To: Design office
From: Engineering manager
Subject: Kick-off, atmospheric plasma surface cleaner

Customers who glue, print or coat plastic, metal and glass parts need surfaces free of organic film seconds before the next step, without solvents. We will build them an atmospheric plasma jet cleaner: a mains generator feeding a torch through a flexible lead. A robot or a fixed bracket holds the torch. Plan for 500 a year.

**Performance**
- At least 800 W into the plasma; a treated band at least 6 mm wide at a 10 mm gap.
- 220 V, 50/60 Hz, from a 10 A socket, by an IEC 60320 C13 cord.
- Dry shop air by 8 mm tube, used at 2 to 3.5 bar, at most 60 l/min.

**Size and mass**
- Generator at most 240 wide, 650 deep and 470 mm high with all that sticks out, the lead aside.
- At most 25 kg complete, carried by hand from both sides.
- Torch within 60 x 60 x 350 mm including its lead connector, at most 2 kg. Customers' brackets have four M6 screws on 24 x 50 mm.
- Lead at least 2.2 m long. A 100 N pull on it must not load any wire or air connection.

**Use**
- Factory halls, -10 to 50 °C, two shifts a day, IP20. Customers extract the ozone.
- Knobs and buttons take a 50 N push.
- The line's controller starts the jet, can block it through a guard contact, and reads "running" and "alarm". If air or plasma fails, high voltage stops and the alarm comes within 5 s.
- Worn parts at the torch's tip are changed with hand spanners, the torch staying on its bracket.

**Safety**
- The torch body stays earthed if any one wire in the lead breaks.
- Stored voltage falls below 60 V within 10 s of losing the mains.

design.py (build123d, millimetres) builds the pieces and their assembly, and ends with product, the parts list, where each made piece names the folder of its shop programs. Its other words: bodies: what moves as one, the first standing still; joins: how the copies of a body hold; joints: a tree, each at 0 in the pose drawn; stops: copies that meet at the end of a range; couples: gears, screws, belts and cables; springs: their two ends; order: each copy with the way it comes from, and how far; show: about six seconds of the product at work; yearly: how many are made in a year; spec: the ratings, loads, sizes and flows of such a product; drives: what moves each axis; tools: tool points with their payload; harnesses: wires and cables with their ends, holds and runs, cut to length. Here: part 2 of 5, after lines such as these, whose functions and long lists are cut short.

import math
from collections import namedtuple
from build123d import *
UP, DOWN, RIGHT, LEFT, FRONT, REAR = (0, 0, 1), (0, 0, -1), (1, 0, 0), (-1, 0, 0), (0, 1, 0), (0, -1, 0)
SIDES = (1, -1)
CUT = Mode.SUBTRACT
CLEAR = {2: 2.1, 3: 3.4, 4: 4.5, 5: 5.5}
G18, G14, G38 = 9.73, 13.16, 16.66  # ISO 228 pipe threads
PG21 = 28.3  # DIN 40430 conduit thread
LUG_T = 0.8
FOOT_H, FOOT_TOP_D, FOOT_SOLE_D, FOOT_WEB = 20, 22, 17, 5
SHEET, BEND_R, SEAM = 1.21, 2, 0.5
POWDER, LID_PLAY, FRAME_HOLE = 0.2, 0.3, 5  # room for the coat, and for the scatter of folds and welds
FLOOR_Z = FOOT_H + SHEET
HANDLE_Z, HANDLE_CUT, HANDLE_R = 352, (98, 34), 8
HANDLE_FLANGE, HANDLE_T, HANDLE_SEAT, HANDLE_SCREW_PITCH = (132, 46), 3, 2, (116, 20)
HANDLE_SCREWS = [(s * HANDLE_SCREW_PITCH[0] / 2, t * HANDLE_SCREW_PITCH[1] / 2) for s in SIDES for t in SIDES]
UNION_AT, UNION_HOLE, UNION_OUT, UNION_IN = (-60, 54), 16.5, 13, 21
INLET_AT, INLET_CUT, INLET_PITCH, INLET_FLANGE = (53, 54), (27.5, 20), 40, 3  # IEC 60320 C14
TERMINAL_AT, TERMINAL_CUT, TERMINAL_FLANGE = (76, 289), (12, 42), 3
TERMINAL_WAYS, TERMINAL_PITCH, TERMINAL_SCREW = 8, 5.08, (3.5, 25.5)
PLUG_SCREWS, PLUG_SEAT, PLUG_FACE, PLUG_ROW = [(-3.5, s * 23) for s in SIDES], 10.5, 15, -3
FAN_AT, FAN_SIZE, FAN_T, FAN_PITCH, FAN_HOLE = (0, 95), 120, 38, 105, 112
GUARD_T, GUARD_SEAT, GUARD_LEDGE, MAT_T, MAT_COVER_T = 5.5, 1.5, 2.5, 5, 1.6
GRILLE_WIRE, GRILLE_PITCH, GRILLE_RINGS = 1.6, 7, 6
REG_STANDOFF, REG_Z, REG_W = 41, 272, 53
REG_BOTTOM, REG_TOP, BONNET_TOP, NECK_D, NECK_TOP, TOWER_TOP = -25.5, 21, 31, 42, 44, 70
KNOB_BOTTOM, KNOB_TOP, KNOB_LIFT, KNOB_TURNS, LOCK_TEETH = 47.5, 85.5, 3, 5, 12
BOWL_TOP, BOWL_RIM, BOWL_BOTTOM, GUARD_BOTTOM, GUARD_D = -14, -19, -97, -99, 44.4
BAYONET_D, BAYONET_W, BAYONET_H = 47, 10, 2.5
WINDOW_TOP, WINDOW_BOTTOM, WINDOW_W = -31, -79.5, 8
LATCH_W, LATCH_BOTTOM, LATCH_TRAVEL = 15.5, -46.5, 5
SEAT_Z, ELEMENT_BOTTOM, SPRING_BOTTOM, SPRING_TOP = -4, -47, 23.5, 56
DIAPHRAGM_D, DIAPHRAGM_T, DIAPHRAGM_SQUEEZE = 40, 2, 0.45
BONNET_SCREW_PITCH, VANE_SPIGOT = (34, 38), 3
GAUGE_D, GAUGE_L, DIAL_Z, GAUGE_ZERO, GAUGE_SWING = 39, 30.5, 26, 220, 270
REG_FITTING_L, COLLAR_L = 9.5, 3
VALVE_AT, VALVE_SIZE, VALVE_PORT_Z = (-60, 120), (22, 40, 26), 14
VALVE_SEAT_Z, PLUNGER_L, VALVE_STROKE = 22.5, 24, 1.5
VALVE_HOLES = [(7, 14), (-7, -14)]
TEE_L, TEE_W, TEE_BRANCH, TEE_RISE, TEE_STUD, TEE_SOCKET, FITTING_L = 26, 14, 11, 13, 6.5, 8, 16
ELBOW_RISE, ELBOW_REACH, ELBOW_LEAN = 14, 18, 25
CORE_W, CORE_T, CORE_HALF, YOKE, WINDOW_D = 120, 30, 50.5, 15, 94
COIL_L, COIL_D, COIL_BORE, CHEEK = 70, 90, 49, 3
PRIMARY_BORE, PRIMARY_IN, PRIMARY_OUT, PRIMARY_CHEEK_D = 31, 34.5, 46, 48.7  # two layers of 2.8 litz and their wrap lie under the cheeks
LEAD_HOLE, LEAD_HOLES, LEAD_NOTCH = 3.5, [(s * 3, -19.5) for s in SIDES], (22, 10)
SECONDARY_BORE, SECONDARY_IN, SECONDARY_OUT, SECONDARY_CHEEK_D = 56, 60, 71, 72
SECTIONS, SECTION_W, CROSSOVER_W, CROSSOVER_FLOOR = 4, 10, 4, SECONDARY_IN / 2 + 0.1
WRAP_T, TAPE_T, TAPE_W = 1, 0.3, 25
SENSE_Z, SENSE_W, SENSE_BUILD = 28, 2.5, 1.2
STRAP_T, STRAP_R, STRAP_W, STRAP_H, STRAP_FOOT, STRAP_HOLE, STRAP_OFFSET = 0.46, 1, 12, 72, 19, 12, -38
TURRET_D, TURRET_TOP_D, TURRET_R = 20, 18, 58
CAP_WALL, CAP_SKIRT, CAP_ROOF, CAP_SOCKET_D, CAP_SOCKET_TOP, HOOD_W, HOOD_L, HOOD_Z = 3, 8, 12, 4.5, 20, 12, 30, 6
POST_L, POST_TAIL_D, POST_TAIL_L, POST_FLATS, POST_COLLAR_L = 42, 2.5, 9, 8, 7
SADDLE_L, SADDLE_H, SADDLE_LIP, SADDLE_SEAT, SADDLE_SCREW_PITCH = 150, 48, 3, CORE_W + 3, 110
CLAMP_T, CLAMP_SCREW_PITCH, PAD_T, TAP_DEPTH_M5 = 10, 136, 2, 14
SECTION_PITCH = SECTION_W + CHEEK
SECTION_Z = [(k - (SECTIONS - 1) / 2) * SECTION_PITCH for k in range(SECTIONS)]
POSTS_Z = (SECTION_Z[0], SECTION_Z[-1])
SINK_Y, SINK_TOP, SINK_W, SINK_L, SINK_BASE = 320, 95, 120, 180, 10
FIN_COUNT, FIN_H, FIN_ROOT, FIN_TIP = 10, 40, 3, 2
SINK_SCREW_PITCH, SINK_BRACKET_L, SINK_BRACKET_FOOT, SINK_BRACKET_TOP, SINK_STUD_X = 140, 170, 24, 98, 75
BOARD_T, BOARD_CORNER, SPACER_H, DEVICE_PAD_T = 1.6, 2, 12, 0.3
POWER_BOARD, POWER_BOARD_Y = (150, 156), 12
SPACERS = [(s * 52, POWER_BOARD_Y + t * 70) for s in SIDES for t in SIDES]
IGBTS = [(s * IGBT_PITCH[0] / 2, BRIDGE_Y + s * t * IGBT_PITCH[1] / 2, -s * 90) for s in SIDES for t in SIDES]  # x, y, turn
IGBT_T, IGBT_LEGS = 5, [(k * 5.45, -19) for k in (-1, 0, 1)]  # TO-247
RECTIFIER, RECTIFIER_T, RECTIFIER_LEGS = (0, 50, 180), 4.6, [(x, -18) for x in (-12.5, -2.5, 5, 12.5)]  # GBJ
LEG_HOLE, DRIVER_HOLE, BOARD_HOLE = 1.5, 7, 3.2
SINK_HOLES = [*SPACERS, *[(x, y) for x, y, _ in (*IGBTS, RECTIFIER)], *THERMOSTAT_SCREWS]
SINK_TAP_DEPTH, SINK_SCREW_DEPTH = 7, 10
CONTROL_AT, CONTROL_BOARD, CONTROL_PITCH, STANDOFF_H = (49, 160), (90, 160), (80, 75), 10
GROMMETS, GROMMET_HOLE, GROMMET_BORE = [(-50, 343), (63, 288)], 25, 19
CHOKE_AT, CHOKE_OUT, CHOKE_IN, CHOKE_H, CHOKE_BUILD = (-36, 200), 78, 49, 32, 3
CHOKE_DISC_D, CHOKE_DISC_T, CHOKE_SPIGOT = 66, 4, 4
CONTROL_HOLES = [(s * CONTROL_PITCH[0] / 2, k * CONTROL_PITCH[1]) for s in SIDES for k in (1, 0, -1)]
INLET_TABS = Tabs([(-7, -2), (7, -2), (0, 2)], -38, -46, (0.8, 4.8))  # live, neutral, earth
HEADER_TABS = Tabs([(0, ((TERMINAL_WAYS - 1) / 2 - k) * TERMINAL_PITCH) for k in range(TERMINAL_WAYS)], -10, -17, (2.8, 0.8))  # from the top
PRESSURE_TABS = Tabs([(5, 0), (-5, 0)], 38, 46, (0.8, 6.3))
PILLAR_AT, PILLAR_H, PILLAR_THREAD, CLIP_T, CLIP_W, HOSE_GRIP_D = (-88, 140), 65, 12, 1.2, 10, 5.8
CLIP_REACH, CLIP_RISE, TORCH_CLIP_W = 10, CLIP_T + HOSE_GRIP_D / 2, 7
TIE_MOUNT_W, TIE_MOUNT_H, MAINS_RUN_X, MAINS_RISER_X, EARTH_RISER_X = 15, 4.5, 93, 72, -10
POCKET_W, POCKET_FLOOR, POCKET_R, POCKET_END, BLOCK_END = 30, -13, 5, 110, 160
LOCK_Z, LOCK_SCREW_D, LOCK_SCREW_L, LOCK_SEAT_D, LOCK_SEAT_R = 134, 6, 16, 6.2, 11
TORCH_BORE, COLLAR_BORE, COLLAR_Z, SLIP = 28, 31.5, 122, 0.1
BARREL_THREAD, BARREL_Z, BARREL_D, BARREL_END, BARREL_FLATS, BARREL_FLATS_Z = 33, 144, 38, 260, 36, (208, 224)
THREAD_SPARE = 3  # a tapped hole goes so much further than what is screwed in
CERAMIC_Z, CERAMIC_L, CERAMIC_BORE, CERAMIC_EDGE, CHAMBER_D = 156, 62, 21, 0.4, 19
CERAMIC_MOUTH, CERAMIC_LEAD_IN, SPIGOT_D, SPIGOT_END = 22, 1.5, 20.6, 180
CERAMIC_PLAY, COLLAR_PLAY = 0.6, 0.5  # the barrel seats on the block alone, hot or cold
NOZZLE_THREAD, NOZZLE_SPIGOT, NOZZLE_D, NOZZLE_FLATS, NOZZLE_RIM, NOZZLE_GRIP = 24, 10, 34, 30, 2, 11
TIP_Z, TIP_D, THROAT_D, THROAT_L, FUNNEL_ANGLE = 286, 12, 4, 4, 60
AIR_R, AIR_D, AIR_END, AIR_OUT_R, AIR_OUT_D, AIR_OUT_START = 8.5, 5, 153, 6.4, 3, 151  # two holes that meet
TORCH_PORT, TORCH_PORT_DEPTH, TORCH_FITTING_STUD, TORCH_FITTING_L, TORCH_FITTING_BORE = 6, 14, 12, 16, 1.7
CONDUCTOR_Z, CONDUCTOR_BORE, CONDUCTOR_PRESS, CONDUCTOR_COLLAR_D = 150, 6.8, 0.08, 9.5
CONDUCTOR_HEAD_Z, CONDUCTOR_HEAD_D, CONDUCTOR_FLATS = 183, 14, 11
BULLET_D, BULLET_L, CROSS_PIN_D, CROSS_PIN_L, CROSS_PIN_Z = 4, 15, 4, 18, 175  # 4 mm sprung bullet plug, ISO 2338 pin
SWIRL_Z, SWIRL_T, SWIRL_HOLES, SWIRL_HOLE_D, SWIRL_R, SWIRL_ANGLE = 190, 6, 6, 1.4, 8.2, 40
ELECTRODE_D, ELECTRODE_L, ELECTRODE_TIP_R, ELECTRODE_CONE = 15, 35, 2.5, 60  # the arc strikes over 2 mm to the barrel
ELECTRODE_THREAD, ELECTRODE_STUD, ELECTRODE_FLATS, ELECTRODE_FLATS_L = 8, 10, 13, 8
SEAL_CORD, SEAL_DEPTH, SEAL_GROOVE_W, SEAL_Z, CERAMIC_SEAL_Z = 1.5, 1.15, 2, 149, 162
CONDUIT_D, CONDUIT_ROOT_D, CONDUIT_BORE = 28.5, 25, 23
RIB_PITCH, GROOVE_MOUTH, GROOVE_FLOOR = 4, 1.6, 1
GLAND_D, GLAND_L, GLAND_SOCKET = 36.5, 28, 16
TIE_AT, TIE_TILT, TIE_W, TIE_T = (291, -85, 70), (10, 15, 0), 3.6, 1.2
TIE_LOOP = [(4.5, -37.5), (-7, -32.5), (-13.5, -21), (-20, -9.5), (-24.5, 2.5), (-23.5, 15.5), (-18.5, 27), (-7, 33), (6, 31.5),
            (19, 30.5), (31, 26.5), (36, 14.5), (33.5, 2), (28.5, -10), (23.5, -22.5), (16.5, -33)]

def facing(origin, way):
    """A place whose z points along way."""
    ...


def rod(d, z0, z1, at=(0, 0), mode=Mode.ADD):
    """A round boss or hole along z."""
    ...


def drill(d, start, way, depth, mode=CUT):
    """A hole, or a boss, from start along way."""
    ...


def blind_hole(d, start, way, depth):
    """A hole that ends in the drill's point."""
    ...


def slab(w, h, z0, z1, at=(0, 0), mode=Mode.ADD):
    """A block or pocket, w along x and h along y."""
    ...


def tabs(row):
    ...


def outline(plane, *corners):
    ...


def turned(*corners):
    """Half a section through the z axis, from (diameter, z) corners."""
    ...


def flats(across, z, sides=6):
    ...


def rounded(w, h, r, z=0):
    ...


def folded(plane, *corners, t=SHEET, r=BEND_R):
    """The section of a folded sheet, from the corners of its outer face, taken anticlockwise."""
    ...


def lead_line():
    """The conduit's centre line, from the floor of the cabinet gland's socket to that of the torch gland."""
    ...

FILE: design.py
def make_barrel():  # the earthed counter electrode
    relief, seat, socket = BARREL_THREAD - 2, CERAMIC_Z + CERAMIC_L, BARREL_END - NOZZLE_SPIGOT - THREAD_SPARE
    with BuildPart() as barrel:
        revolve(turned((TORCH_BORE + 1, BARREL_Z), (relief, BARREL_Z), (BARREL_THREAD, BARREL_Z + 1), (BARREL_THREAD, BLOCK_END - 3),
                       (relief, BLOCK_END - 3), (relief, BLOCK_END), (BARREL_D, BLOCK_END), (BARREL_D, BARREL_END - 1.5),
                       (BARREL_D - 3, BARREL_END), (NOZZLE_THREAD, BARREL_END), (NOZZLE_THREAD, socket), (CHAMBER_D, socket),
                       (CHAMBER_D, seat), (TORCH_BORE, seat), (TORCH_BORE, BARREL_Z + 1.5)), Axis.Z)
        for s in SIDES:
            slab(4, BARREL_D, *BARREL_FLATS_Z, (s * (BARREL_FLATS / 2 + 2), 0), CUT)
    return barrel.part


def make_nozzle():
    relief, back = NOZZLE_THREAD - 2, BARREL_END - NOZZLE_SPIGOT
    funnel = TIP_Z - THROAT_L - (CHAMBER_D - THROAT_D) / 2 / math.tan(math.radians(FUNNEL_ANGLE / 2))
    with BuildPart() as nozzle:
        revolve(turned((CHAMBER_D, back), (relief, back), (NOZZLE_THREAD, back + 1), (NOZZLE_THREAD, BARREL_END - 2.5),
                       (relief, BARREL_END - 2.5), (relief, BARREL_END), (NOZZLE_D, BARREL_END), (NOZZLE_D, BARREL_END + NOZZLE_GRIP),
                       (TIP_D, TIP_Z), (THROAT_D, TIP_Z), (THROAT_D, TIP_Z - THROAT_L), (CHAMBER_D, funnel)), Axis.Z)
        for s in SIDES:
            slab(4, NOZZLE_D, BARREL_END + NOZZLE_RIM, TIP_Z, (s * (NOZZLE_FLATS / 2 + 2), 0), CUT)
    return nozzle.part


def seal_groove(d, bore, z):
    """The corners of an O-ring's groove in a diameter d that enters this bore."""
    root, half = bore - 2 * SEAL_DEPTH, SEAL_GROOVE_W / 2
    return (d, z - half), (root, z - half), (root, z + half), (d, z + half)


def make_insulator():
    """Its spigot laps the ceramic sleeve against tracking, and the spigot's O-ring seals the sleeve and keeps it on when the barrel is off."""
    body, collar, shoulder = TORCH_BORE - SLIP, COLLAR_BORE - 3 * SLIP, CERAMIC_Z - CERAMIC_PLAY
    with BuildPart() as insulator:
        revolve(turned((0, POCKET_END), (body - 1, POCKET_END), (body, POCKET_END + 1), (body, COLLAR_Z), (collar, COLLAR_Z),
                       (collar, BARREL_Z - COLLAR_PLAY), (body, BARREL_Z - COLLAR_PLAY), *seal_groove(body, TORCH_BORE, SEAL_Z),
                       (body, shoulder), (SPIGOT_D, shoulder), *seal_groove(SPIGOT_D, CERAMIC_BORE, CERAMIC_SEAL_Z),
                       (SPIGOT_D, SPIGOT_END - 1), (SPIGOT_D - 1, SPIGOT_END), (0, SPIGOT_END)), Axis.Z)
        rod(CONDUCTOR_BORE, POCKET_END, SPIGOT_END, mode=CUT)
        drill(CROSS_PIN_D, (SPIGOT_D / 2, 0, CROSS_PIN_Z), LEFT, SPIGOT_D)
        blind_hole(AIR_D, (0, AIR_R, POCKET_END), UP, AIR_END - POCKET_END)
        blind_hole(AIR_OUT_D, (0, AIR_OUT_R, SPIGOT_END), DOWN, SPIGOT_END - AIR_OUT_START)
        rod(TORCH_PORT, POCKET_END, POCKET_END + TORCH_PORT_DEPTH, (0, AIR_R), CUT)
        blind_hole(LOCK_SEAT_D, (0, -collar / 2, LOCK_Z), FRONT, collar / 2 - LOCK_SEAT_R)  # the lock screw keeps it from turning and dropping out
    return insulator.part


def ceramic_walls():
    """The (diameter, z) corners of the sleeve's outside and of its bore; both ends are alike."""
    outside, end = TORCH_BORE - SLIP, CERAMIC_Z + CERAMIC_L
    return [[(mouth, CERAMIC_Z), (d, CERAMIC_Z + edge), (d, end - edge), (mouth, end)]
            for d, mouth, edge in ((outside, outside - 2 * CERAMIC_EDGE, CERAMIC_EDGE), (CERAMIC_BORE, CERAMIC_MOUTH, CERAMIC_LEAD_IN))]


def make_ceramic_sleeve():
    outside, bore = ceramic_walls()
    with BuildPart() as sleeve:
        revolve(turned(*outside, *bore[::-1]), Axis.Z)
    return sleeve.part


def make_conductor_post():
    """Pressed into the insulator and pinned; the cable's bullet plug goes into its rear end.

    A second spanner holds it by the flats of its head while the electrode is turned, so that the insulator carries no torque.
    """
    stem, end = CONDUCTOR_BORE + CONDUCTOR_PRESS, SWIRL_Z + SWIRL_T + ELECTRODE_STUD
    with BuildPart() as post:
        revolve(turned((0, CONDUCTOR_Z), (stem - 1, CONDUCTOR_Z), (stem, CONDUCTOR_Z + 1.5), (stem, SPIGOT_END), (CONDUCTOR_COLLAR_D, SPIGOT_END),
                       (CONDUCTOR_COLLAR_D, CONDUCTOR_HEAD_Z), (CONDUCTOR_HEAD_D, CONDUCTOR_HEAD_Z), (CONDUCTOR_HEAD_D, SWIRL_Z),
                       (ELECTRODE_THREAD, SWIRL_Z), (ELECTRODE_THREAD, end - 1), (ELECTRODE_THREAD - 2, end), (0, end)), Axis.Z)
        for s in SIDES:
            slab(2, CONDUCTOR_HEAD_D, CONDUCTOR_HEAD_Z, SWIRL_Z, (s * (CONDUCTOR_FLATS / 2 + 1), 0), CUT)
        blind_hole(BULLET_D, (0, 0, CONDUCTOR_Z), UP, BULLET_L)
        drill(CROSS_PIN_D, (stem, 0, CROSS_PIN_Z), LEFT, 2 * stem)
    return post.part


def make_swirl_ring():
    with BuildPart() as ring:
        Cylinder((CERAMIC_BORE - SLIP) / 2, SWIRL_T)
        chamfer(ring.edges().filter_by(GeomType.CIRCLE), 0.3)
        Hole((ELECTRODE_THREAD + SLIP) / 2)
        with PolarLocations(SWIRL_R, SWIRL_HOLES):
            Cylinder(SWIRL_HOLE_D / 2, 2 * SWIRL_T, rotation=(SWIRL_ANGLE, 0, 0), mode=CUT)
    return ring.part


def make_electrode():  # the arc strikes at its shoulder, and the air blows it to the tip
    slope, centre = math.radians(ELECTRODE_CONE / 2), ELECTRODE_L - ELECTRODE_TIP_R
    tip_d, tip_z = 2 * ELECTRODE_TIP_R * math.cos(slope), centre + ELECTRODE_TIP_R * math.sin(slope)
    shoulder = tip_z - (ELECTRODE_D - tip_d) / 2 / math.tan(slope)
    with BuildPart() as electrode:
        with BuildSketch(Plane.XZ):
            with BuildLine():
                flank = Polyline((0, ELECTRODE_L), (0, 0), (ELECTRODE_D / 2, 0), (ELECTRODE_D / 2, shoulder), (tip_d / 2, tip_z))
                TangentArc(flank @ 1, flank @ 0, tangent=flank % 1)
            make_face()
        revolve(axis=Axis.Z)
        rod(ELECTRODE_THREAD, 0, ELECTRODE_STUD + 2, mode=CUT)
        for s in SIDES:
            slab(2, ELECTRODE_D, 0, ELECTRODE_FLATS_L, (s * (ELECTRODE_FLATS / 2 + 1), 0), CUT)
    return electrode.part


# ---------------------------------------------------------------- transformer and choke

def make_primary_bobbin():
    with BuildPart() as bobbin:
        Cylinder(PRIMARY_IN / 2, COIL_L)
        for s in SIDES:
            rod(PRIMARY_CHEEK_D, s * (COIL_L / 2 - CHEEK), s * COIL_L / 2)
        Hole(PRIMARY_BORE / 2)
        for at in LEAD_HOLES:
            rod(LEAD_HOLE, -COIL_L / 2, CHEEK - COIL_L / 2, at, CUT)
    return bobbin.part


def make_primary_winding():
    """Each winding is drawn as the room that its turns fill"""
    with BuildPart() as winding:
        Cylinder(PRIMARY_OUT / 2, COIL_L - 2 * CHEEK)
        Hole(PRIMARY_IN / 2)
    return winding.part


def make_primary_wrap():
    """Layers of polyester film over the primary, flush under the bobbin's cheeks."""
    with BuildPart() as wrap:
        Cylinder(PRIMARY_OUT / 2 + WRAP_T, COIL_L - 2 * CHEEK)
        Hole(PRIMARY_OUT / 2)
    return wrap.part


def make_secondary_bobbin():
    """The wire crosses from disc to disc in the slits of the three inner cheeks, which the resin fills."""
    with BuildPart() as bobbin:
        Cylinder(SECONDARY_IN / 2, SECTIONS * SECTION_PITCH)
        with Locations(*[(0, 0, (k - SECTIONS / 2) * SECTION_PITCH) for k in range(SECTIONS + 1)]):
            Cylinder(SECONDARY_CHEEK_D / 2, CHEEK)
        Hole(SECONDARY_BORE / 2)
        with Locations((CROSSOVER_FLOOR, 0)):
            Box(SECONDARY_CHEEK_D / 2, CROSSOVER_W, (SECTIONS - 1) * SECTION_PITCH, align=(Align.MIN, Align.CENTER, Align.CENTER), mode=CUT)
    return bobbin.part


def make_secondary_winding():
    """One of four discs in series, wound as two double discs, so that no lead runs down the side of a disc.

    The two discs of a pair start from one crossover on the floor of their slit and are wound outward in opposite senses. The pairs are
    joined top to top in the middle slit, and the outer turns of the end discs go to the posts.
    """
    with BuildPart() as winding:
        Cylinder(SECONDARY_OUT / 2, SECTION_W)
        Hole(SECONDARY_IN / 2)
    return winding.part


def make_coil_post():
    """Turned from hexagon bar: the collar that is left of it anchors the post in the resin."""
    with BuildPart() as post:
        rod(POST_TAIL_D, 0, POST_TAIL_L)
        extrude(flats(POST_FLATS, POST_TAIL_L), POST_COLLAR_L)
        rod(5, POST_TAIL_L, POST_L)
        chamfer(post.edges().group_by(Axis.Z)[-1], 0.5)
    return post.part


def make_coil_casting():
    """Shuts the secondary in on all sides, so that nothing can track along its bobbin to the core."""
    with BuildPart() as casting:
        Cylinder(COIL_D / 2, COIL_L)
        fillet(casting.edges().filter_by(GeomType.CIRCLE), 3)
        with Locations(*[facing((0, TURRET_R, z), REAR) for z in POSTS_Z]):
            Cone(TURRET_TOP_D / 2, TURRET_D / 2, TURRET_R - SECONDARY_CHEEK_D / 2, align=(Align.CENTER, Align.CENTER, Align.MIN))
        Hole(COIL_BORE / 2)
        add(make_secondary_bobbin(), mode=CUT)
        for z in SECTION_Z:
            add(Pos(0, 0, z) * make_secondary_winding(), mode=CUT)
        for z in POSTS_Z:
            add(facing((0, SECONDARY_OUT / 2, z), FRONT) * make_coil_post(), mode=CUT)
            drill(POST_TAIL_D, (0, SECONDARY_OUT / 2, z), REAR, 1)  # the solder joint
    return casting.part


def hood_arch(width):
    with BuildSketch(Plane.YZ) as arch:
        with Locations((0, HOOD_Z)):
            Circle(width / 2)
            Rectangle(width, HOOD_Z + CAP_SKIRT, align=(Align.CENTER, Align.MAX))
    return arch.sketch


def make_post_cap():
    """Silicone cover, pushed down over the wired high-voltage post; the turret's top lies at z = 0.

    Its socket grips the stud and its skirt the turret. The hood straddles lug and cable, and its open underside faces the resin of the coil.
    """
    with BuildPart() as cap:
        for d, roof in ((TURRET_TOP_D, CAP_ROOF), (CAP_SOCKET_D, CAP_SOCKET_TOP)):
            rod(d + 2 * CAP_WALL, -CAP_SKIRT, roof + CAP_WALL)
            fillet(cap.edges().group_by(Axis.Z)[-1], 2)
        extrude(hood_arch(HOOD_W + 2 * CAP_WALL), HOOD_L, dir=RIGHT)
        extrude(hood_arch(HOOD_W), HOOD_L, dir=RIGHT, mode=CUT)
        rod(TURRET_TOP_D, -CAP_SKIRT, CAP_ROOF, mode=CUT)
        rod(CAP_SOCKET_D, CAP_ROOF, CAP_SOCKET_TOP, mode=CUT)
    return cap.part


def make_core_tape():
    """Binds the core halves together and the earth strap to the yoke."""
    half = CORE_W / 2
    with BuildPart() as tape:
        with BuildSketch(Plane.XZ):
            bound = Polygon((half, -CORE_HALF), (half, CORE_HALF), (-half, CORE_HALF), (-half, -CORE_HALF),
                            *[(STRAP_OFFSET - s * STRAP_W / 2, -CORE_HALF - STRAP_T) for s in SIDES], align=None)
            offset(amount=TAPE_T)
            add(bound, mode=CUT)
        extrude(amount=TAPE_W / 2, both=True)
    return tape.part


def make_leg_tape():
    """Wound on a centre leg until the bobbin fits, as the fired leg strays by 0.5."""
    with BuildPart() as tape:
        Cylinder((PRIMARY_BORE - SLIP) / 2, TAPE_W)
        Hole(CORE_T / 2)
    return tape.part


def make_core_strap():
    """Earths the core, which would otherwise float at the potential of the secondary."""
    with BuildPart() as strap:
        extrude(folded(Plane.XZ, (-STRAP_FOOT, 0), (0, 0), (0, STRAP_H), t=STRAP_T, r=STRAP_R), STRAP_W / 2, both=True)
        with Locations((-STRAP_HOLE, 0)):
            Hole(CLEAR[4] / 2)
    return strap.part


def make_sense_winding():
    """Round an outer leg, which carries half the flux: 2 V for each kilovolt at the torch."""
    with BuildPart() as winding:
        with BuildSketch() as section:
            Rectangle(CORE_W / 2 + TAPE_T, CORE_T, align=(Align.MAX, Align.CENTER))
            Circle(WINDOW_D / 2, mode=CUT)
            leg = section.face()
            offset(amount=SENSE_BUILD)
            add(leg, mode=CUT)
        extrude(amount=SENSE_W / 2, both=True)
    return winding.part


def make_core_saddle():
    top = SADDLE_H + SADDLE_LIP
    with BuildPart() as saddle:
        slab(YOKE, SADDLE_L, 0, top)
        slab(YOKE, SADDLE_SEAT, SADDLE_H, top, mode=CUT)
        slab(YOKE, LEAD_NOTCH[0], SADDLE_H - LEAD_NOTCH[1], top, mode=CUT)  # the primary's leads pass under the yoke
        for s in SIDES:
            drill(5, (0, s * SADDLE_SCREW_PITCH / 2, 0), UP, TAP_DEPTH_M5)
            drill(5, (0, s * CLAMP_SCREW_PITCH / 2, top), DOWN, TAP_DEPTH_M5)
    return saddle.part


def make_core_clamp():
    with BuildPart() as clamp:
        slab(YOKE, SADDLE_L, 0, CLAMP_T)
        with GridLocations(0, CLAMP_SCREW_PITCH, 1, 2):
            Hole(CLEAR[5] / 2)
    return clamp.part


def make_core_pad():
    with BuildPart() as pad:
        extrude(rounded(YOKE, CORE_W, 1), PAD_T)
    return pad.part


def make_choke_winding():
    with BuildPart() as winding:
        Cylinder(CHOKE_OUT / 2 + CHOKE_BUILD, CHOKE_H + 2 * CHOKE_BUILD)
        Hole(CHOKE_IN / 2 - CHOKE_BUILD)
        fillet(winding.edges().filter_by(GeomType.CIRCLE), CHOKE_BUILD + 1)
        add(make_choke_core(), mode=CUT)
        slab(4, 4 * CHOKE_BUILD, 2 - CHOKE_H / 2, CHOKE_H / 2 - 2, (0, CHOKE_OUT / 2), CUT)  # gap between start and finish
    return winding.part


def make_choke_disc():
    with BuildPart() as disc:
        rod(CHOKE_DISC_D, 0, CHOKE_DISC_T)
        rod(CHOKE_IN - 2 * CHOKE_BUILD - 1, CHOKE_DISC_T, CHOKE_DISC_T + CHOKE_SPIGOT)
        chamfer(disc.edges().group_by(Axis.Z)[-1], 1)
        Hole(CLEAR[5] / 2)
    return disc.part


# ---------------------------------------------------------------- power stage and boards

def make_heat_sink():
    with BuildPart() as sink:
        with BuildSketch(Plane.XZ) as section:
            Rectangle(SINK_W, SINK_BASE, align=(Align.CENTER, Align.MAX))
            with Locations((0, -SINK_BASE)), GridLocations((SINK_W - FIN_ROOT) / (FIN_COUNT - 1), 0, FIN_COUNT, 1):
                Polygon((FIN_ROOT / 2, 0), (-FIN_ROOT / 2, 0), (-FIN_TIP / 2, -FIN_H), (FIN_TIP / 2, -FIN_H), align=None)
            fillet(section.vertices().group_by(Axis.Y)[1].sort_by(Axis.X)[1:-1], 2)
        extrude(amount=SINK_L / 2, both=True)
        with Locations(*SINK_HOLES):
            Hole(1.5, SINK_TAP_DEPTH)
        for s in SIDES:
            for t in SIDES:
                drill(4, (s * SINK_W / 2, t * SINK_SCREW_PITCH / 2, -SINK_BASE / 2), (-s, 0, 0), SINK_SCREW_DEPTH)
    return sink.part


def make_sink_bracket():
    """Carries the heat sink and closes one side of its air duct."""
    wall = SINK_W / 2
    with BuildPart() as bracket:
        extrude(folded(Plane.XZ, (wall, SINK_BRACKET_TOP - FLOOR_Z), (wall, 0), (wall + SINK_BRACKET_FOOT, 0)), SINK_BRACKET_L / 2, both=True)
        for s in SIDES:
            drill(CLEAR[4], (wall, s * SINK_SCREW_PITCH / 2, SINK_TOP - SINK_BASE / 2 - FLOOR_Z), RIGHT, SHEET)
            drill(CLEAR[4] + SEAM, (SINK_STUD_X, s * SINK_SCREW_PITCH / 2, 0), UP, SHEET)
    return bracket.part


def make_power_board():
    """The switches and the rectifier lie under it on the heat sink; a driver reaches their screws through it."""
    with BuildPart() as board:
        with BuildSketch():
            with Locations((0, POWER_BOARD_Y)):
                RectangleRounded(*POWER_BOARD, BOARD_CORNER)
        extrude(amount=BOARD_T)
        with Locations(*SPACERS):
            Hole(BOARD_HOLE / 2)
        for devices, legs in ((IGBTS, IGBT_LEGS), ([RECTIFIER], RECTIFIER_LEGS)):
            with Locations(*[Location((x, y, 0), turn) for x, y, turn in devices]):
                Hole(DRIVER_HOLE / 2)
                with Locations(*legs):
                    Hole(LEG_HOLE / 2)
    return board.part


def make_control_board():
    with BuildPart() as board:
        extrude(rounded(*CONTROL_BOARD, BOARD_CORNER), BOARD_T)
        with Locations(*CONTROL_HOLES):
            Hole(BOARD_HOLE / 2)
    return board.part


# ---------------------------------------------------------------- bought: filter-regulator and gauge

def make_regulator_body():
    half, waist = REG_W / 2, 9.5
    with BuildPart() as body:
        for z0, z1 in ((REG_BOTTOM, -waist), (waist, REG_TOP)):
            with BuildSketch(Plane.XY.offset(z0)) as deck:
                Rectangle(REG_W - 3, REG_W)
                chamfer(deck.vertices(), 6)
                fillet(deck.vertices(), 3)
            extrude(amount=z1 - z0)
        rod(46, -waist, waist)
        slab(REG_W, 32, REG_BOTTOM, REG_TOP)
        slab(20, REG_W, -waist, waist)
        for s in SIDES:
            for z in (-14, 14):  # grooves for the spacers of a modular train
                slab(3, 32, z - 1.2, z + 1.2, (s * half, 0), CUT)
            drill(G38, (s * half, 0, 0), (-s, 0, 0), 9)
        # passages
        rod(GUARD_D + 0.2, REG_BOTTOM, BOWL_TOP, mode=CUT)
        slab(BAYONET_D, BAYONET_W, BOWL_RIM - BAYONET_H, BOWL_RIM, mode=CUT)  # seats of the guard's lugs, without their ways in
        drill(8, (-half, 0, 0), RIGHT, 15.5)
        rod(5, BOWL_TOP, 0, (-14.5, 0), CUT)
        rod(14, BOWL_TOP, SEAT_Z, mode=CUT)
        rod(8, SEAT_Z, 5, mode=CUT)
        drill(6, (0, 0, 1), RIGHT, half)
        rod(3.1, 5, REG_TOP, mode=CUT)
        rod(34, REG_TOP - 4, REG_TOP, mode=CUT)
        rod(2, 1, REG_TOP, (10, 0), CUT)
        drill(G18, (0, -half, 0), FRONT, 8)
        drill(2.5, (0, -half, 0), FRONT, half)
        with GridLocations(*BONNET_SCREW_PITCH, 2, 2):
            rod(4, REG_TOP - 9, REG_TOP, mode=CUT)
    return body.part


def make_regulator_plate():
    with BuildPart() as plate:
        extrude(rounded(30, 8, 0.5), 0.2)
    return plate.part

def make_regulator_bonnet():
    bead = KNOB_BOTTOM + 2 + KNOB_LIFT
    with BuildPart() as bonnet:
        extrude(rounded(50, 52, 8, REG_TOP), BONNET_TOP - REG_TOP)
        revolve(turned((0, BONNET_TOP), (NECK_D, BONNET_TOP), (NECK_D, NECK_TOP), (37, NECK_TOP), (37, KNOB_BOTTOM), (30, KNOB_BOTTOM),
                       (30, bead), (31.6, bead), (30, bead + 2), (30, TOWER_TOP), (0, TOWER_TOP)), Axis.Z)
        with GridLocations(*BONNET_SCREW_PITCH, 2, 2):
            rod(CLEAR[4], REG_TOP, BONNET_TOP, mode=CUT)
            rod(9, REG_TOP + 5, BONNET_TOP, mode=CUT)
        with GridLocations(BONNET_SCREW_PITCH[0], BONNET_SCREW_PITCH[1] + 10, 2, 2):
            slab(9, 10, REG_TOP + 5, BONNET_TOP, mode=CUT)
        rod(DIAPHRAGM_D, REG_TOP, REG_TOP + DIAPHRAGM_T - DIAPHRAGM_SQUEEZE, mode=CUT)
        rod(34, REG_TOP, REG_TOP + 6, mode=CUT)
        extrude(flats(20.3, REG_TOP), TOWER_TOP - 4 - REG_TOP, mode=CUT)
        rod(8.1, REG_TOP, TOWER_TOP, mode=CUT)
        with PolarLocations(14.5, LOCK_TEETH):
            slab(4, 2.3, TOWER_TOP - 2.5, TOWER_TOP, mode=CUT)
    return bonnet.part


def make_regulator_knob():
    """Pulled up it turns the adjusting screw; pushed down its ribs lock in the bonnet."""
    roof = KNOB_TOP - 3
    with BuildPart() as knob:
        revolve(turned((30.3, KNOB_BOTTOM), (39, KNOB_BOTTOM), (39, KNOB_BOTTOM + 8), (37.5, KNOB_TOP - 1.5), (35, KNOB_TOP), (0, KNOB_TOP),
                       (0, roof), (32.2, roof), (32.2, KNOB_BOTTOM + 2), (30.3, KNOB_BOTTOM + 2)), Axis.Z)
        with PolarLocations(22.5, 8, start_angle=0):
            rod(10, KNOB_BOTTOM + 8, KNOB_TOP, mode=CUT)
        with PolarLocations(19, 2, start_angle=67.5):  # slits round the two detent tongues
            slab(2.5, 6, KNOB_BOTTOM + 8, KNOB_BOTTOM + 9, mode=CUT)
            for s in SIDES:
                slab(2.5, 0.8, KNOB_BOTTOM + 8, KNOB_BOTTOM + 20, (0, s * 2.6), CUT)
        with PolarLocations(14.7, LOCK_TEETH):
            slab(3.6, 2, TOWER_TOP - 2.3, roof)
        rod(13, TOWER_TOP + 0.5, roof)
        slab(5.7, 5.7, TOWER_TOP, roof, mode=CUT)
    return knob.part


def make_adjusting_screw():
    with BuildPart() as screw:
        rod(8, SPRING_TOP - 14, TOWER_TOP)
        rod(14, TOWER_TOP - 8, TOWER_TOP - 4)
        slab(5.5, 5.5, TOWER_TOP, KNOB_TOP - 4)
    return screw.part


def make_diaphragm():
    with BuildPart() as diaphragm:
        rod(DIAPHRAGM_D, REG_TOP, REG_TOP + DIAPHRAGM_T)
        rod(24, REG_TOP, SPRING_BOTTOM)
        rod(12, SPRING_BOTTOM, SPRING_BOTTOM + 3)
    return diaphragm.part


def make_poppet():
    with BuildPart() as poppet:
        rod(10, SEAT_Z - 4, SEAT_Z - 1.5)
        rod(3, SEAT_Z - 1.5, REG_TOP)
    return poppet.part


def make_vane_ring():
    with BuildPart() as ring:
        rod(22, BOWL_RIM - 3, BOWL_TOP)
        rod(25, BOWL_RIM - 3, BOWL_RIM + 1)
        rod(14, BOWL_TOP, BOWL_TOP + VANE_SPIGOT)
        rod(12.4, BOWL_TOP, BOWL_TOP + VANE_SPIGOT, mode=CUT)
        rod(4, BOWL_RIM - 3, BOWL_RIM + 3, mode=CUT)
        with Locations((0, 0, BOWL_RIM - 1)), PolarLocations(14.8, 12):
            Box(6, 5, 0.8, rotation=(40, 0, 0))
        with PolarLocations(4.4, 6):
            Hole(1.6)
    return ring.part


def make_baffle():
    with BuildPart() as baffle:
        revolve(turned((0, BOWL_RIM - 3), (5, BOWL_RIM - 3), (5, ELEMENT_BOTTOM), (25, ELEMENT_BOTTOM), (33, ELEMENT_BOTTOM - 8),
                       (30, ELEMENT_BOTTOM - 8), (24, ELEMENT_BOTTOM - 2), (0, ELEMENT_BOTTOM - 2)), Axis.Z)
        rod(4, BOWL_RIM - 3, BOWL_RIM + 2)
    return baffle.part


def make_bowl():
    with BuildPart() as bowl:
        rod(40, BOWL_BOTTOM, BOWL_TOP)
        fillet(bowl.edges().group_by(Axis.Z)[0], 10)
        offset(amount=-1.5, openings=bowl.faces().sort_by(Axis.Z)[-1])
        revolve(turned((38, BOWL_RIM), (GUARD_D, BOWL_RIM), (GUARD_D, BOWL_RIM + 1.5), (42.2, BOWL_RIM + 1.5), (42.2, BOWL_TOP - 1.5),
                       (GUARD_D, BOWL_TOP - 1.5), (GUARD_D, BOWL_TOP), (38, BOWL_TOP)), Axis.Z)
        rod(8, BOWL_BOTTOM, BOWL_BOTTOM + 2, mode=CUT)
    return bowl.part


def make_bowl_guard():
    track = LATCH_BOTTOM - LATCH_TRAVEL
    with BuildPart() as guard:
        rod(GUARD_D, GUARD_BOTTOM, BOWL_RIM)
        fillet(guard.edges().group_by(Axis.Z)[0], 11)
        offset(amount=GUARD_BOTTOM - BOWL_BOTTOM, openings=guard.faces().sort_by(Axis.Z)[-1])
        for turn in (40, -40):
            with BuildSketch(Plane.XZ.rotated((0, 0, turn))):
                with Locations((0, (WINDOW_TOP + WINDOW_BOTTOM) / 2)):
                    RectangleRounded(WINDOW_W, WINDOW_TOP - WINDOW_BOTTOM, 2)
            extrude(amount=GUARD_D, both=True, mode=CUT)
        rod(12.5, GUARD_BOTTOM, BOWL_BOTTOM, mode=CUT)
        for s in SIDES:  # bayonet lugs
            slab(2, BAYONET_W, BOWL_RIM - BAYONET_H, BOWL_RIM, (s * (BAYONET_D / 2 - 1), 0))
        slab(LATCH_W + 3.5, 3.5, track - 1, REG_BOTTOM, (0, -22))
        slab(LATCH_W + 0.3, 4, track, REG_BOTTOM, (0, -23.5), CUT)
        for s in SIDES:  # slits beside the tongue that guides the latch
            slab(1.8, 6, track, LATCH_BOTTOM + 8, (s * (LATCH_W / 2 - 1), -21), CUT)
        with BuildSketch(Plane.XZ):  # notch in the tongue
            with Locations((0, LATCH_BOTTOM)):
                SlotOverall(5.5, 2.2, rotation=90)
        extrude(amount=GUARD_D, mode=CUT)
    return guard.part


def make_bowl_latch():
    half = LATCH_W / 2
    with BuildPart() as latch:
        with BuildSketch(Plane.XZ.offset(21.6)):
            with BuildLine():
                Polyline((-half, LATCH_BOTTOM + 3), (-half, REG_BOTTOM), (half, REG_BOTTOM), (half, LATCH_BOTTOM + 3))
                ThreePointArc((half, LATCH_BOTTOM + 3), (0, LATCH_BOTTOM), (-half, LATCH_BOTTOM + 3))
            make_face()
        extrude(amount=4)
        front = Plane((0, -25.6, LATCH_BOTTOM), x_dir=RIGHT, z_dir=REAR)
        for z in (1.5, 4):  # thumb ridges
            extrude(outline(front, (0, z), (6, z + 2), (6, z + 3), (0, z + 1), (-6, z + 3), (-6, z + 2)), 0.6, dir=REAR)
        extrude(outline(front, (0, 7.5), (1.6, 12), (0.5, 12), (0.5, 19), (-0.5, 19), (-0.5, 12), (-1.6, 12)), 0.3, dir=FRONT, mode=CUT)  # arrow
    return latch.part


def make_drain():
    with BuildPart() as drain:
        rod(11, BOWL_BOTTOM + 1.5, BOWL_BOTTOM + 3)
        rod(8, GUARD_BOTTOM - 3.5, BOWL_BOTTOM + 1.5)
        rod(11, GUARD_BOTTOM - 2.5, BOWL_BOTTOM)
        extrude(flats(10.5, GUARD_BOTTOM - 3.5), -11)
        rod(4, GUARD_BOTTOM - 14.5, GUARD_BOTTOM - 5, mode=CUT)
    return drain.part


def make_gauge_case():
    with BuildPart() as case:
        rod(GAUGE_D, 8, GAUGE_L)
        fillet(case.edges().filter_by(GeomType.CIRCLE), 1.5)
        slab(12, 12, 0, 8)
        rod(G18, -7, 0)
        rod(GAUGE_D - 4.5, DIAL_Z - 0.6, GAUGE_L, mode=CUT)
        rod(1.6, DIAL_Z - 8, DIAL_Z, mode=CUT)
    return case.part


def make_gauge_dial():
    with BuildPart() as dial:
        rod(GAUGE_D - 4.5, DIAL_Z - 0.6, DIAL_Z)
        rod(3, DIAL_Z - 0.6, DIAL_Z, mode=CUT)
        with BuildSketch(Plane.XY.offset(DIAL_Z)):
            for count, length in ((51, 1.6), (11, 3)):
                with PolarLocations(15.5 - length / 2, count, GAUGE_ZERO - GAUGE_SWING, GAUGE_SWING, endpoint=True):
                    Rectangle(length, 0.35)
        extrude(amount=-0.25, mode=CUT)
        for s in SIDES:  # heads of the dial screws
            rod(2.6, DIAL_Z, DIAL_Z + 0.6, (s * 3.4, -10.5))
    return dial.part


def make_gauge_needle():
    with BuildPart() as needle:
        extrude(outline(Plane.XY.offset(DIAL_Z + 1), (15, 0.25), (-8, 1.1), (-8, -1.1), (15, -0.25)), 0.4, dir=UP)
        rod(4, DIAL_Z + 0.8, DIAL_Z + 1.8)
        rod(1.5, DIAL_Z - 8, DIAL_Z + 1)
    return needle.part


# ---------------------------------------------------------------- bought: air parts

def collar_seat(mouth):
    rod(9.5, mouth - 4, mouth, mode=CUT)
    rod(10.5, mouth - 4, mouth - 2, mode=CUT)


def make_push_fitting(thread, across, tube, length, stud=8, bore=6, collared=False):
    """Straight push-in fitting for ISO 14743 tube; its shoulder lies at z = 0."""
    with BuildPart() as fitting:
        extrude(flats(across, 0), 6.5)
        rod(thread, -stud, 0)
        rod(min(across, tube + 6), 6.5, length)
        chamfer(fitting.edges().group_by(Axis.Z)[-1], 0.5)
        Hole(bore / 2)
        rod(tube, length - 12, length, mode=CUT)
        if collared:
            collar_seat(length)
    return fitting.part


def make_hose_elbow():  # swivel elbow for ISO 14743 tube, its mouth along x
    with BuildPart() as elbow:
        extrude(flats(12, 0), 5)
        rod(G18, -6, 0)
        rod(10, 5, ELBOW_RISE)
        drill(12, (-6, 0, ELBOW_RISE), RIGHT, ELBOW_REACH + 6, Mode.ADD)
        chamfer(elbow.edges().group_by(Axis.X)[-1], 0.5)
        rod(4.5, -6, ELBOW_RISE + 2.5, mode=CUT)
        drill(4, (0, 0, ELBOW_RISE), RIGHT, ELBOW_REACH)
        drill(6, (ELBOW_REACH, 0, ELBOW_RISE), LEFT, 12)
    return elbow.part


def make_release_collar():
    with BuildPart() as collar:
        revolve(turned((8, -4), (9.4, -4), (10.4, -2), (9.4, -2), (9.4, 1), (14, 1), (14, COLLAR_L), (8, COLLAR_L)), Axis.Z)
    return collar.part


def make_bulkhead_union():
    nose = UNION_OUT - COLLAR_L
    with BuildPart() as union:
        extrude(flats(19, 0), 5)
        rod(16, -16, 0)
        rod(14, -UNION_IN, nose)
        Hole(3)
        rod(8, nose - 12, nose, mode=CUT)
        collar_seat(nose)
        rod(8, -UNION_IN, 12 - UNION_IN, mode=CUT)
    return union.part


def make_valve_body():
    w, l, h = VALVE_SIZE
    with BuildPart() as body:
        slab(w, l, 0, h)
        rod(15, h - 5, h, mode=CUT)
        rod(5, h - 5, VALVE_SEAT_Z)
        for s in SIDES:
            drill(G14, (0, s * l / 2, VALVE_PORT_Z), (0, -s, 0), 10)
        drill(5, (0, -l / 2, VALVE_PORT_Z), FRONT, l / 2 - 3.5)
        rod(3.5, VALVE_PORT_Z, h, (0, -5.5), CUT)
        drill(5, (0, l / 2, VALVE_PORT_Z), REAR, l / 2 + 1.5)
        rod(2.5, VALVE_PORT_Z, h, mode=CUT)
        for at in VALVE_HOLES:
            rod(4, 0, 6.5, at, CUT)
    return body.part


def make_valve_coil():
    base = VALVE_SIZE[2]
    with BuildPart() as coil:
        extrude(flats(18, base), 3)
        extrude(rounded(22, 29, 3, base + 3), 30)
        extrude(flats(12, base + 33), 5)
        rod(9.2, base, VALVE_SEAT_Z + PLUNGER_L + VALVE_STROKE, mode=CUT)
    return coil.part


def make_valve_plunger():
    with BuildPart() as plunger:
        rod(9, 0, PLUNGER_L)
        rod(4.4, PLUNGER_L - 10, PLUNGER_L, mode=CUT)
    return plunger.part


def make_tee():
    with BuildPart() as tee:
        slab(TEE_W, TEE_L, -TEE_W / 2, TEE_RISE, (0, TEE_L / 2))
        drill(G18, (0, 0, 0), REAR, TEE_STUD, Mode.ADD)
        drill(6, (0, TEE_L, 0), REAR, TEE_L + TEE_STUD)
        drill(G18, (0, TEE_L, 0), REAR, TEE_SOCKET)
        rod(5, 0, TEE_RISE, (0, TEE_BRANCH), CUT)
        drill(G18, (0, TEE_BRANCH, TEE_RISE), DOWN, TEE_SOCKET)
    return tee.part


def make_pressure_switch():
    with BuildPart() as switch:
        rod(G18, -7, 0)
        extrude(flats(17, 0), 7)
        rod(24, 7, PRESSURE_TABS.root)
        rod(2.5, -7, 5, mode=CUT)
        tabs(PRESSURE_TABS)
    return switch.part


# ---------------------------------------------------------------- bought: lead

def make_conduit():
    """Ribbed outside; the bore is drawn smooth"""
    line = lead_line()
    length = line.length
    ribs = round(length / RIB_PITCH)
    groove = ((-GROOVE_MOUTH, CONDUIT_D), (-GROOVE_FLOOR, CONDUIT_ROOT_D), (GROOVE_FLOOR, CONDUIT_ROOT_D), (GROOVE_MOUTH, CONDUIT_D))
    stations = [(0, CONDUIT_D), *[((k + 0.5) * length / ribs + w / 2, d) for k in range(ribs) for w, d in groove], (length, CONDUIT_D)]
    planes, seam = [], Vector(DOWN)
    for s, _ in stations:
        way = line % (s / length)
        seam = (seam - way * seam.dot(way)).normalized()
        planes.append(Plane(line @ (s / length), x_dir=seam, z_dir=way))
    outer = [Edge.make_circle(d / 2, plane) for plane, (_, d) in zip(planes, stations)]
    inner = [Edge.make_circle(CONDUIT_BORE / 2, plane) for plane in [*planes[:-4:8], planes[-1]]]
    rings = [*outer, *inner[::-1], outer[0]]
    with BuildPart() as conduit:
        add(Solid(Shell([Face.make_surface_from_curves(a, b) for a, b in zip(rings, rings[1:])])), clean=False)
    return conduit.part


def make_conduit_gland():
    """Push-in gland, PG21; its claw ring drops into a groove of the conduit."""
    floor, claw, socket = GLAND_L - GLAND_SOCKET, GLAND_L - 1.5 * RIB_PITCH, CONDUIT_D + 0.3
    with BuildPart() as gland:
        revolve(turned((22, -10), (PG21, -10), (PG21, 0), (GLAND_D, 0), (GLAND_D, 2), (GLAND_D - 4, 2), (GLAND_D - 4, 14),
                       (GLAND_D, 15), (GLAND_D, GLAND_L - 1), (GLAND_D - 2, GLAND_L), (socket + 1.5, GLAND_L), (socket, GLAND_L - 2),
                       (socket, claw + 0.5), (socket - 1.4, claw), (socket - 1.4, claw - 0.5), (socket, claw - 0.5), (socket, floor),
                       (22, floor)), Axis.Z)
        with BuildSketch(Plane.XY.offset(2)):
            RegularPolygon(17, 6, major_radius=False)
            Circle(GLAND_D / 2, mode=Mode.INTERSECT)
            Circle(12, mode=CUT)
        extrude(amount=7)
    return gland.part


def make_conduit_tie():
    with BuildPart() as tie:
        with BuildSketch() as loop:
            with BuildLine():
                Spline(*TIE_LOOP[::-1], periodic=True)
            bundle = make_face()
            offset(amount=TIE_T)
            add(bundle, mode=CUT)
        extrude(amount=TIE_W / 2, both=True)
        x, y = max(TIE_LOOP)
        slab(5, 6, -3, 3, (x + 3, y))
    return tie.part


# ---------------------------------------------------------------- bought: cabinet fittings

def make_foot():
    with BuildPart() as foot:
        revolve(turned((9, 0), (FOOT_SOLE_D, 0), (FOOT_TOP_D, 12), (FOOT_TOP_D, FOOT_H), (4.2, FOOT_H), (4.2, FOOT_H - FOOT_WEB),
                       (9, FOOT_H - FOOT_WEB)), Axis.Z)
        fillet(foot.edges().group_by(Axis.Z)[0].sort_by(SortBy.LENGTH)[-1], 1)
    return foot.part


def make_label(w, h):
    with BuildPart() as label:
        with BuildSketch():
            Ellipse(w / 2, h / 2)
        extrude(amount=0.15)
    return label.part


def barbs(span, width):
    """Two catches that spring out behind a coated panel whose face lies at z = 0 and whose opening is span wide."""
    root, tip, back = span / 2 - 0.5, span / 2 + 0.7, -SHEET - POWDER
    for s in SIDES:
        extrude(outline(Plane.XZ, (s * root, back), (s * tip, back), (s * root, back - 6)), width / 2, both=True)


def make_handle():
    """The pocket's roof lifts against the edge of the cover's opening, and four sunk screws keep it from rolling out."""
    w, h = HANDLE_CUT
    with BuildPart() as handle:
        extrude(rounded(*HANDLE_FLANGE, 6), HANDLE_T)
        chamfer(handle.edges().group_by(Axis.Z)[-1], 1.5)
        extrude(rounded(w - 0.2, h - 0.2, HANDLE_R), -18)
        extrude(rounded(w - 5, h - 5, HANDLE_R - 2.5, -16), 20, mode=CUT)
        slab(w - 5, 8, -1, HANDLE_T, (0, h / 2 - 6.5))  # finger lip
        with Locations(*[(*at, HANDLE_T) for at in HANDLE_SCREWS]):
            CounterBoreHole(CLEAR[4] / 2, 4.5, HANDLE_T - HANDLE_SEAT)
    return handle.part


def make_grommet():
    with BuildPart() as grommet:
        revolve(turned((GROMMET_BORE, -2), (GROMMET_HOLE + 3, -2), (GROMMET_HOLE + 3, 0), (GROMMET_HOLE, 0), (GROMMET_HOLE, SHEET),
                       (GROMMET_HOLE + 3, SHEET), (GROMMET_HOLE + 3, SHEET + 2), (GROMMET_BORE, SHEET + 2)), Axis.Z)
    return grommet.part


def make_tie_mount():  # the bundle lies along x
    with BuildPart() as mount:
        extrude(rounded(TIE_MOUNT_W, TIE_MOUNT_W, 1.5), 1.5)
        slab(7, 6, 0, TIE_MOUNT_H)
        slab(4, 6, 1.5, TIE_MOUNT_H - 1.2, mode=CUT)
    return mount.part


def make_lead_pillar():
    with BuildPart() as pillar:
        extrude(flats(10, 0), PILLAR_H)
        for z in (0, PILLAR_H - PILLAR_THREAD):
            rod(4, z, z + PILLAR_THREAD, mode=CUT)
    return pillar.part


def make_hose_clip(screw, width):
    """About its screw. Its two ears spread to take the hose; they are drawn as one, as the screw shuts them"""
    with BuildPart() as clip:
        with BuildSketch(Plane.XZ):
            with Locations((CLIP_REACH, 0)):
                Rectangle(CLIP_REACH + width / 2, 2 * CLIP_T, align=(Align.MAX, Align.MIN))
            with Locations((CLIP_REACH, CLIP_RISE)):
                Circle(CLIP_RISE)
                Circle(HOSE_GRIP_D / 2, mode=CUT)
        extrude(amount=width / 2, both=True)
        Hole(CLEAR[screw] / 2)
    return clip.part


def make_mains_inlet():
    """IEC 60320 C14, earth pin uppermost: it stands 15 high in the cavity, 3 more than the others. Its filter lies behind the panel"""
    mouth, floor, lead_in = 4.5, -12.5, 0.6
    with BuildPart() as inlet:
        with BuildSketch() as flange:
            Polygon((-13, -11.3), (13, -11.3), (29.5, 0), (13, 11.3), (-13, 11.3), (-29.5, 0), align=None)
            fillet(flange.vertices(), 5)
        extrude(amount=INLET_FLANGE)
        extrude(rounded(30.5, 22.4, 3), mouth)
        extrude(rounded(INLET_CUT[0] - 0.4, INLET_CUT[1] - 0.4, 2), INLET_TABS.root)
        extrude(outline(Plane.XY.offset(mouth), (-12.2, -8.2), (12.2, -8.2), (12.2, 3.5), (7.5, 8.2), (-7.5, 8.2), (-12.2, 3.5)),
                mouth - floor, dir=DOWN, mode=CUT)
        for at, pin in zip(INLET_TABS.places, (12, 12, 15)):
            slab(2, 4, floor, floor + pin, at)
            chamfer(inlet.edges(Select.LAST).group_by(Axis.Z)[-1], lead_in)
        tabs(INLET_TABS)
        with GridLocations(INLET_PITCH, 0, 2, 1):
            Hole(CLEAR[3] / 2)
    return inlet.part


def make_terminal_header():
    with BuildPart() as header:
        extrude(rounded(16.5, 61, 0.8), TERMINAL_FLANGE)
        extrude(rounded(TERMINAL_CUT[0] - 0.4, TERMINAL_CUT[1] - 0.4, 1), HEADER_TABS.root)
        slab(8.2, 39.2, -6, TERMINAL_FLANGE, mode=CUT)
        tabs(HEADER_TABS)
        with Locations(*[(TERMINAL_SCREW[0], s * TERMINAL_SCREW[1]) for s in SIDES]):
            Hole(CLEAR[3] / 2)
        with Locations(*PLUG_SCREWS):
            Hole(1)
    return header.part


def make_terminal_plug():
    length, face, row = TERMINAL_WAYS * TERMINAL_PITCH, PLUG_FACE, PLUG_ROW
    with BuildPart() as plug:
        slab(15, length, TERMINAL_FLANGE, face)
        slab(8, 39, -5, TERMINAL_FLANGE)
        slab(6, length + 11, TERMINAL_FLANGE, face - 3, (row - 0.5, 0))
        with GridLocations(0, TERMINAL_PITCH, 1, TERMINAL_WAYS):
            slab(3.2, 2.8, face - 8, face, (row, 0), CUT)
            drill(3.6, (7.5, 0, face - 4), LEFT, 3)
        with Locations(*PLUG_SCREWS):
            rod(4.4, PLUG_SEAT, face, mode=CUT)
            Hole(CLEAR[2] / 2)
    return plug.part


def make_earth_lug():
    """Crimped ring lug; the wire enters at the origin, along y."""
    with BuildPart() as lug:
        with BuildSketch(Plane.XY.offset(-LUG_T / 2)):
            with Locations((0, 13)):
                Circle(4.2)
            Polygon((-1.5, 5), (1.5, 5), (3, 11), (-3, 11), align=None)
        extrude(amount=LUG_T)
        drill(3.8, (0, 0, 0), FRONT, 6, Mode.ADD)
        rod(5.3, -1, 1, (0, 13), CUT)
    return lug.part


def make_hank_tie():
    with BuildPart() as tie:
        extrude(rounded(9.6, 9.6, 2.8), 1.25, both=True)
        slab(4.5, 4.5, -2, 2, (6, 2))
        extrude(rounded(7.6, 7.6, 1.8), 3, both=True, mode=CUT)
    return tie.part


def make_earth_cap():
    with BuildPart() as cap:
        rod(13, 0, 10)
        chamfer(cap.edges().group_by(Axis.Z)[-1], 1)
        with PolarLocations(7, 12):
            rod(2, 2, 10, mode=CUT)
        rod(5, 0, 8, mode=CUT)
    return cap.part


# ---------------------------------------------------------------- bought: front panel

def make_finger_grille():
    """Wire rings welded on a cross with an eye at each end."""
    r, reach = GRILLE_WIRE / 2, FAN_PITCH / math.sqrt(2)
    with BuildPart() as grille:
        with PolarLocations(0, 2, 45, 180):
            slab(2 * reach, GRILLE_WIRE, 0, GRILLE_WIRE)
        with GridLocations(FAN_PITCH, FAN_PITCH, 2, 2):
            rod(CLEAR[4] + 2 * GRILLE_WIRE, 0, GRILLE_WIRE)
            Hole(CLEAR[4] / 2)
        with Locations((0, 0, GRILLE_WIRE + r / 2)):
            for k in range(GRILLE_RINGS):
                Torus(FAN_HOLE / 2 - k * GRILLE_PITCH, r)
    return grille.part


def make_fan_frame():
    """Its intake face lies at z = 0."""
    with BuildPart() as frame:
        for z in (0, FAN_T - 4):
            extrude(rounded(FAN_SIZE, FAN_SIZE, 6, z), 4)
        rod(FAN_SIZE - 0.5, 0, FAN_T)
        with GridLocations(FAN_PITCH, FAN_PITCH, 2, 2):
            rod(9, 0, FAN_T)
            Hole(CLEAR[4] / 2)
        Hole(FAN_SIZE / 2 - 2.5)
        rod(48, FAN_T - 4, FAN_T)
        rod(40, 8, FAN_T)
        with PolarLocations(40, 4, 45):
            slab(38, 5, FAN_T - 3, FAN_T)
        rod(4.05, 8, FAN_T - 6, mode=CUT)
    return frame.part


def make_fan_rotor():
    with BuildPart() as blade:
        for r, chord, pitch in ((21.5, 27, 55), (52, 42, 32)):
            with BuildSketch(Plane.YZ.offset(r)):
                with Locations((0, 17.5)):
                    Rectangle(chord, 1.6, rotation=pitch)
        loft()
    with BuildPart() as rotor:
        rod(48, 3, FAN_T - 5)
        fillet(rotor.edges().group_by(Axis.Z)[0], 3)
        with PolarLocations(0, 7):
            add(blade.part)
        rod(41, 7, FAN_T, mode=CUT)
        rod(4, 7, FAN_T - 6)
    return rotor.part


def fan_slots():
    with BuildSketch() as slots:
        with GridLocations(0, 7, 1, 16):
            Rectangle(FAN_HOLE, 5)
        Circle(FAN_HOLE / 2, mode=Mode.INTERSECT)
        with GridLocations(38, 0, 2, 1):
            Rectangle(2.5, FAN_HOLE, mode=CUT)
    return slots.sketch


def make_fan_guard():
    """Stays on the panel, and keeps the mat and fingers out of the fan."""
    with BuildPart() as guard:
        extrude(rounded(FAN_SIZE - 1.4, FAN_SIZE - 1.4, 5), GUARD_LEDGE)
        extrude(rounded(FAN_SIZE, FAN_SIZE, 5, GUARD_LEDGE), GUARD_T - GUARD_LEDGE)
        extrude(fan_slots(), GUARD_T, mode=CUT)
        with Locations((0, 0, GUARD_T)), GridLocations(FAN_PITCH, FAN_PITCH, 2, 2):
            CounterBoreHole(CLEAR[4] / 2, 4, GUARD_T - GUARD_SEAT)
    return guard.part


def make_mat_cover():
    """Snaps under the guard's ledge, so that the mat is changed without a tool."""
    inner, roof = FAN_SIZE + 0.2, GUARD_T + MAT_T
    outer = inner + 2 * MAT_COVER_T
    with BuildPart() as cover:
        extrude(rounded(outer, outer, 5 + MAT_COVER_T), roof + MAT_COVER_T)
        chamfer(cover.edges().group_by(Axis.Z)[-1], 1)
        extrude(rounded(inner, inner, 5), roof, mode=CUT)
        extrude(fan_slots(), roof + MAT_COVER_T, mode=CUT)
        for s in SIDES:
            extrude(outline(Plane.XZ, (s * inner / 2, 0), (s * (inner / 2 - 0.6), GUARD_LEDGE), (s * inner / 2, GUARD_LEDGE)), 10, both=True)
    return cover.part
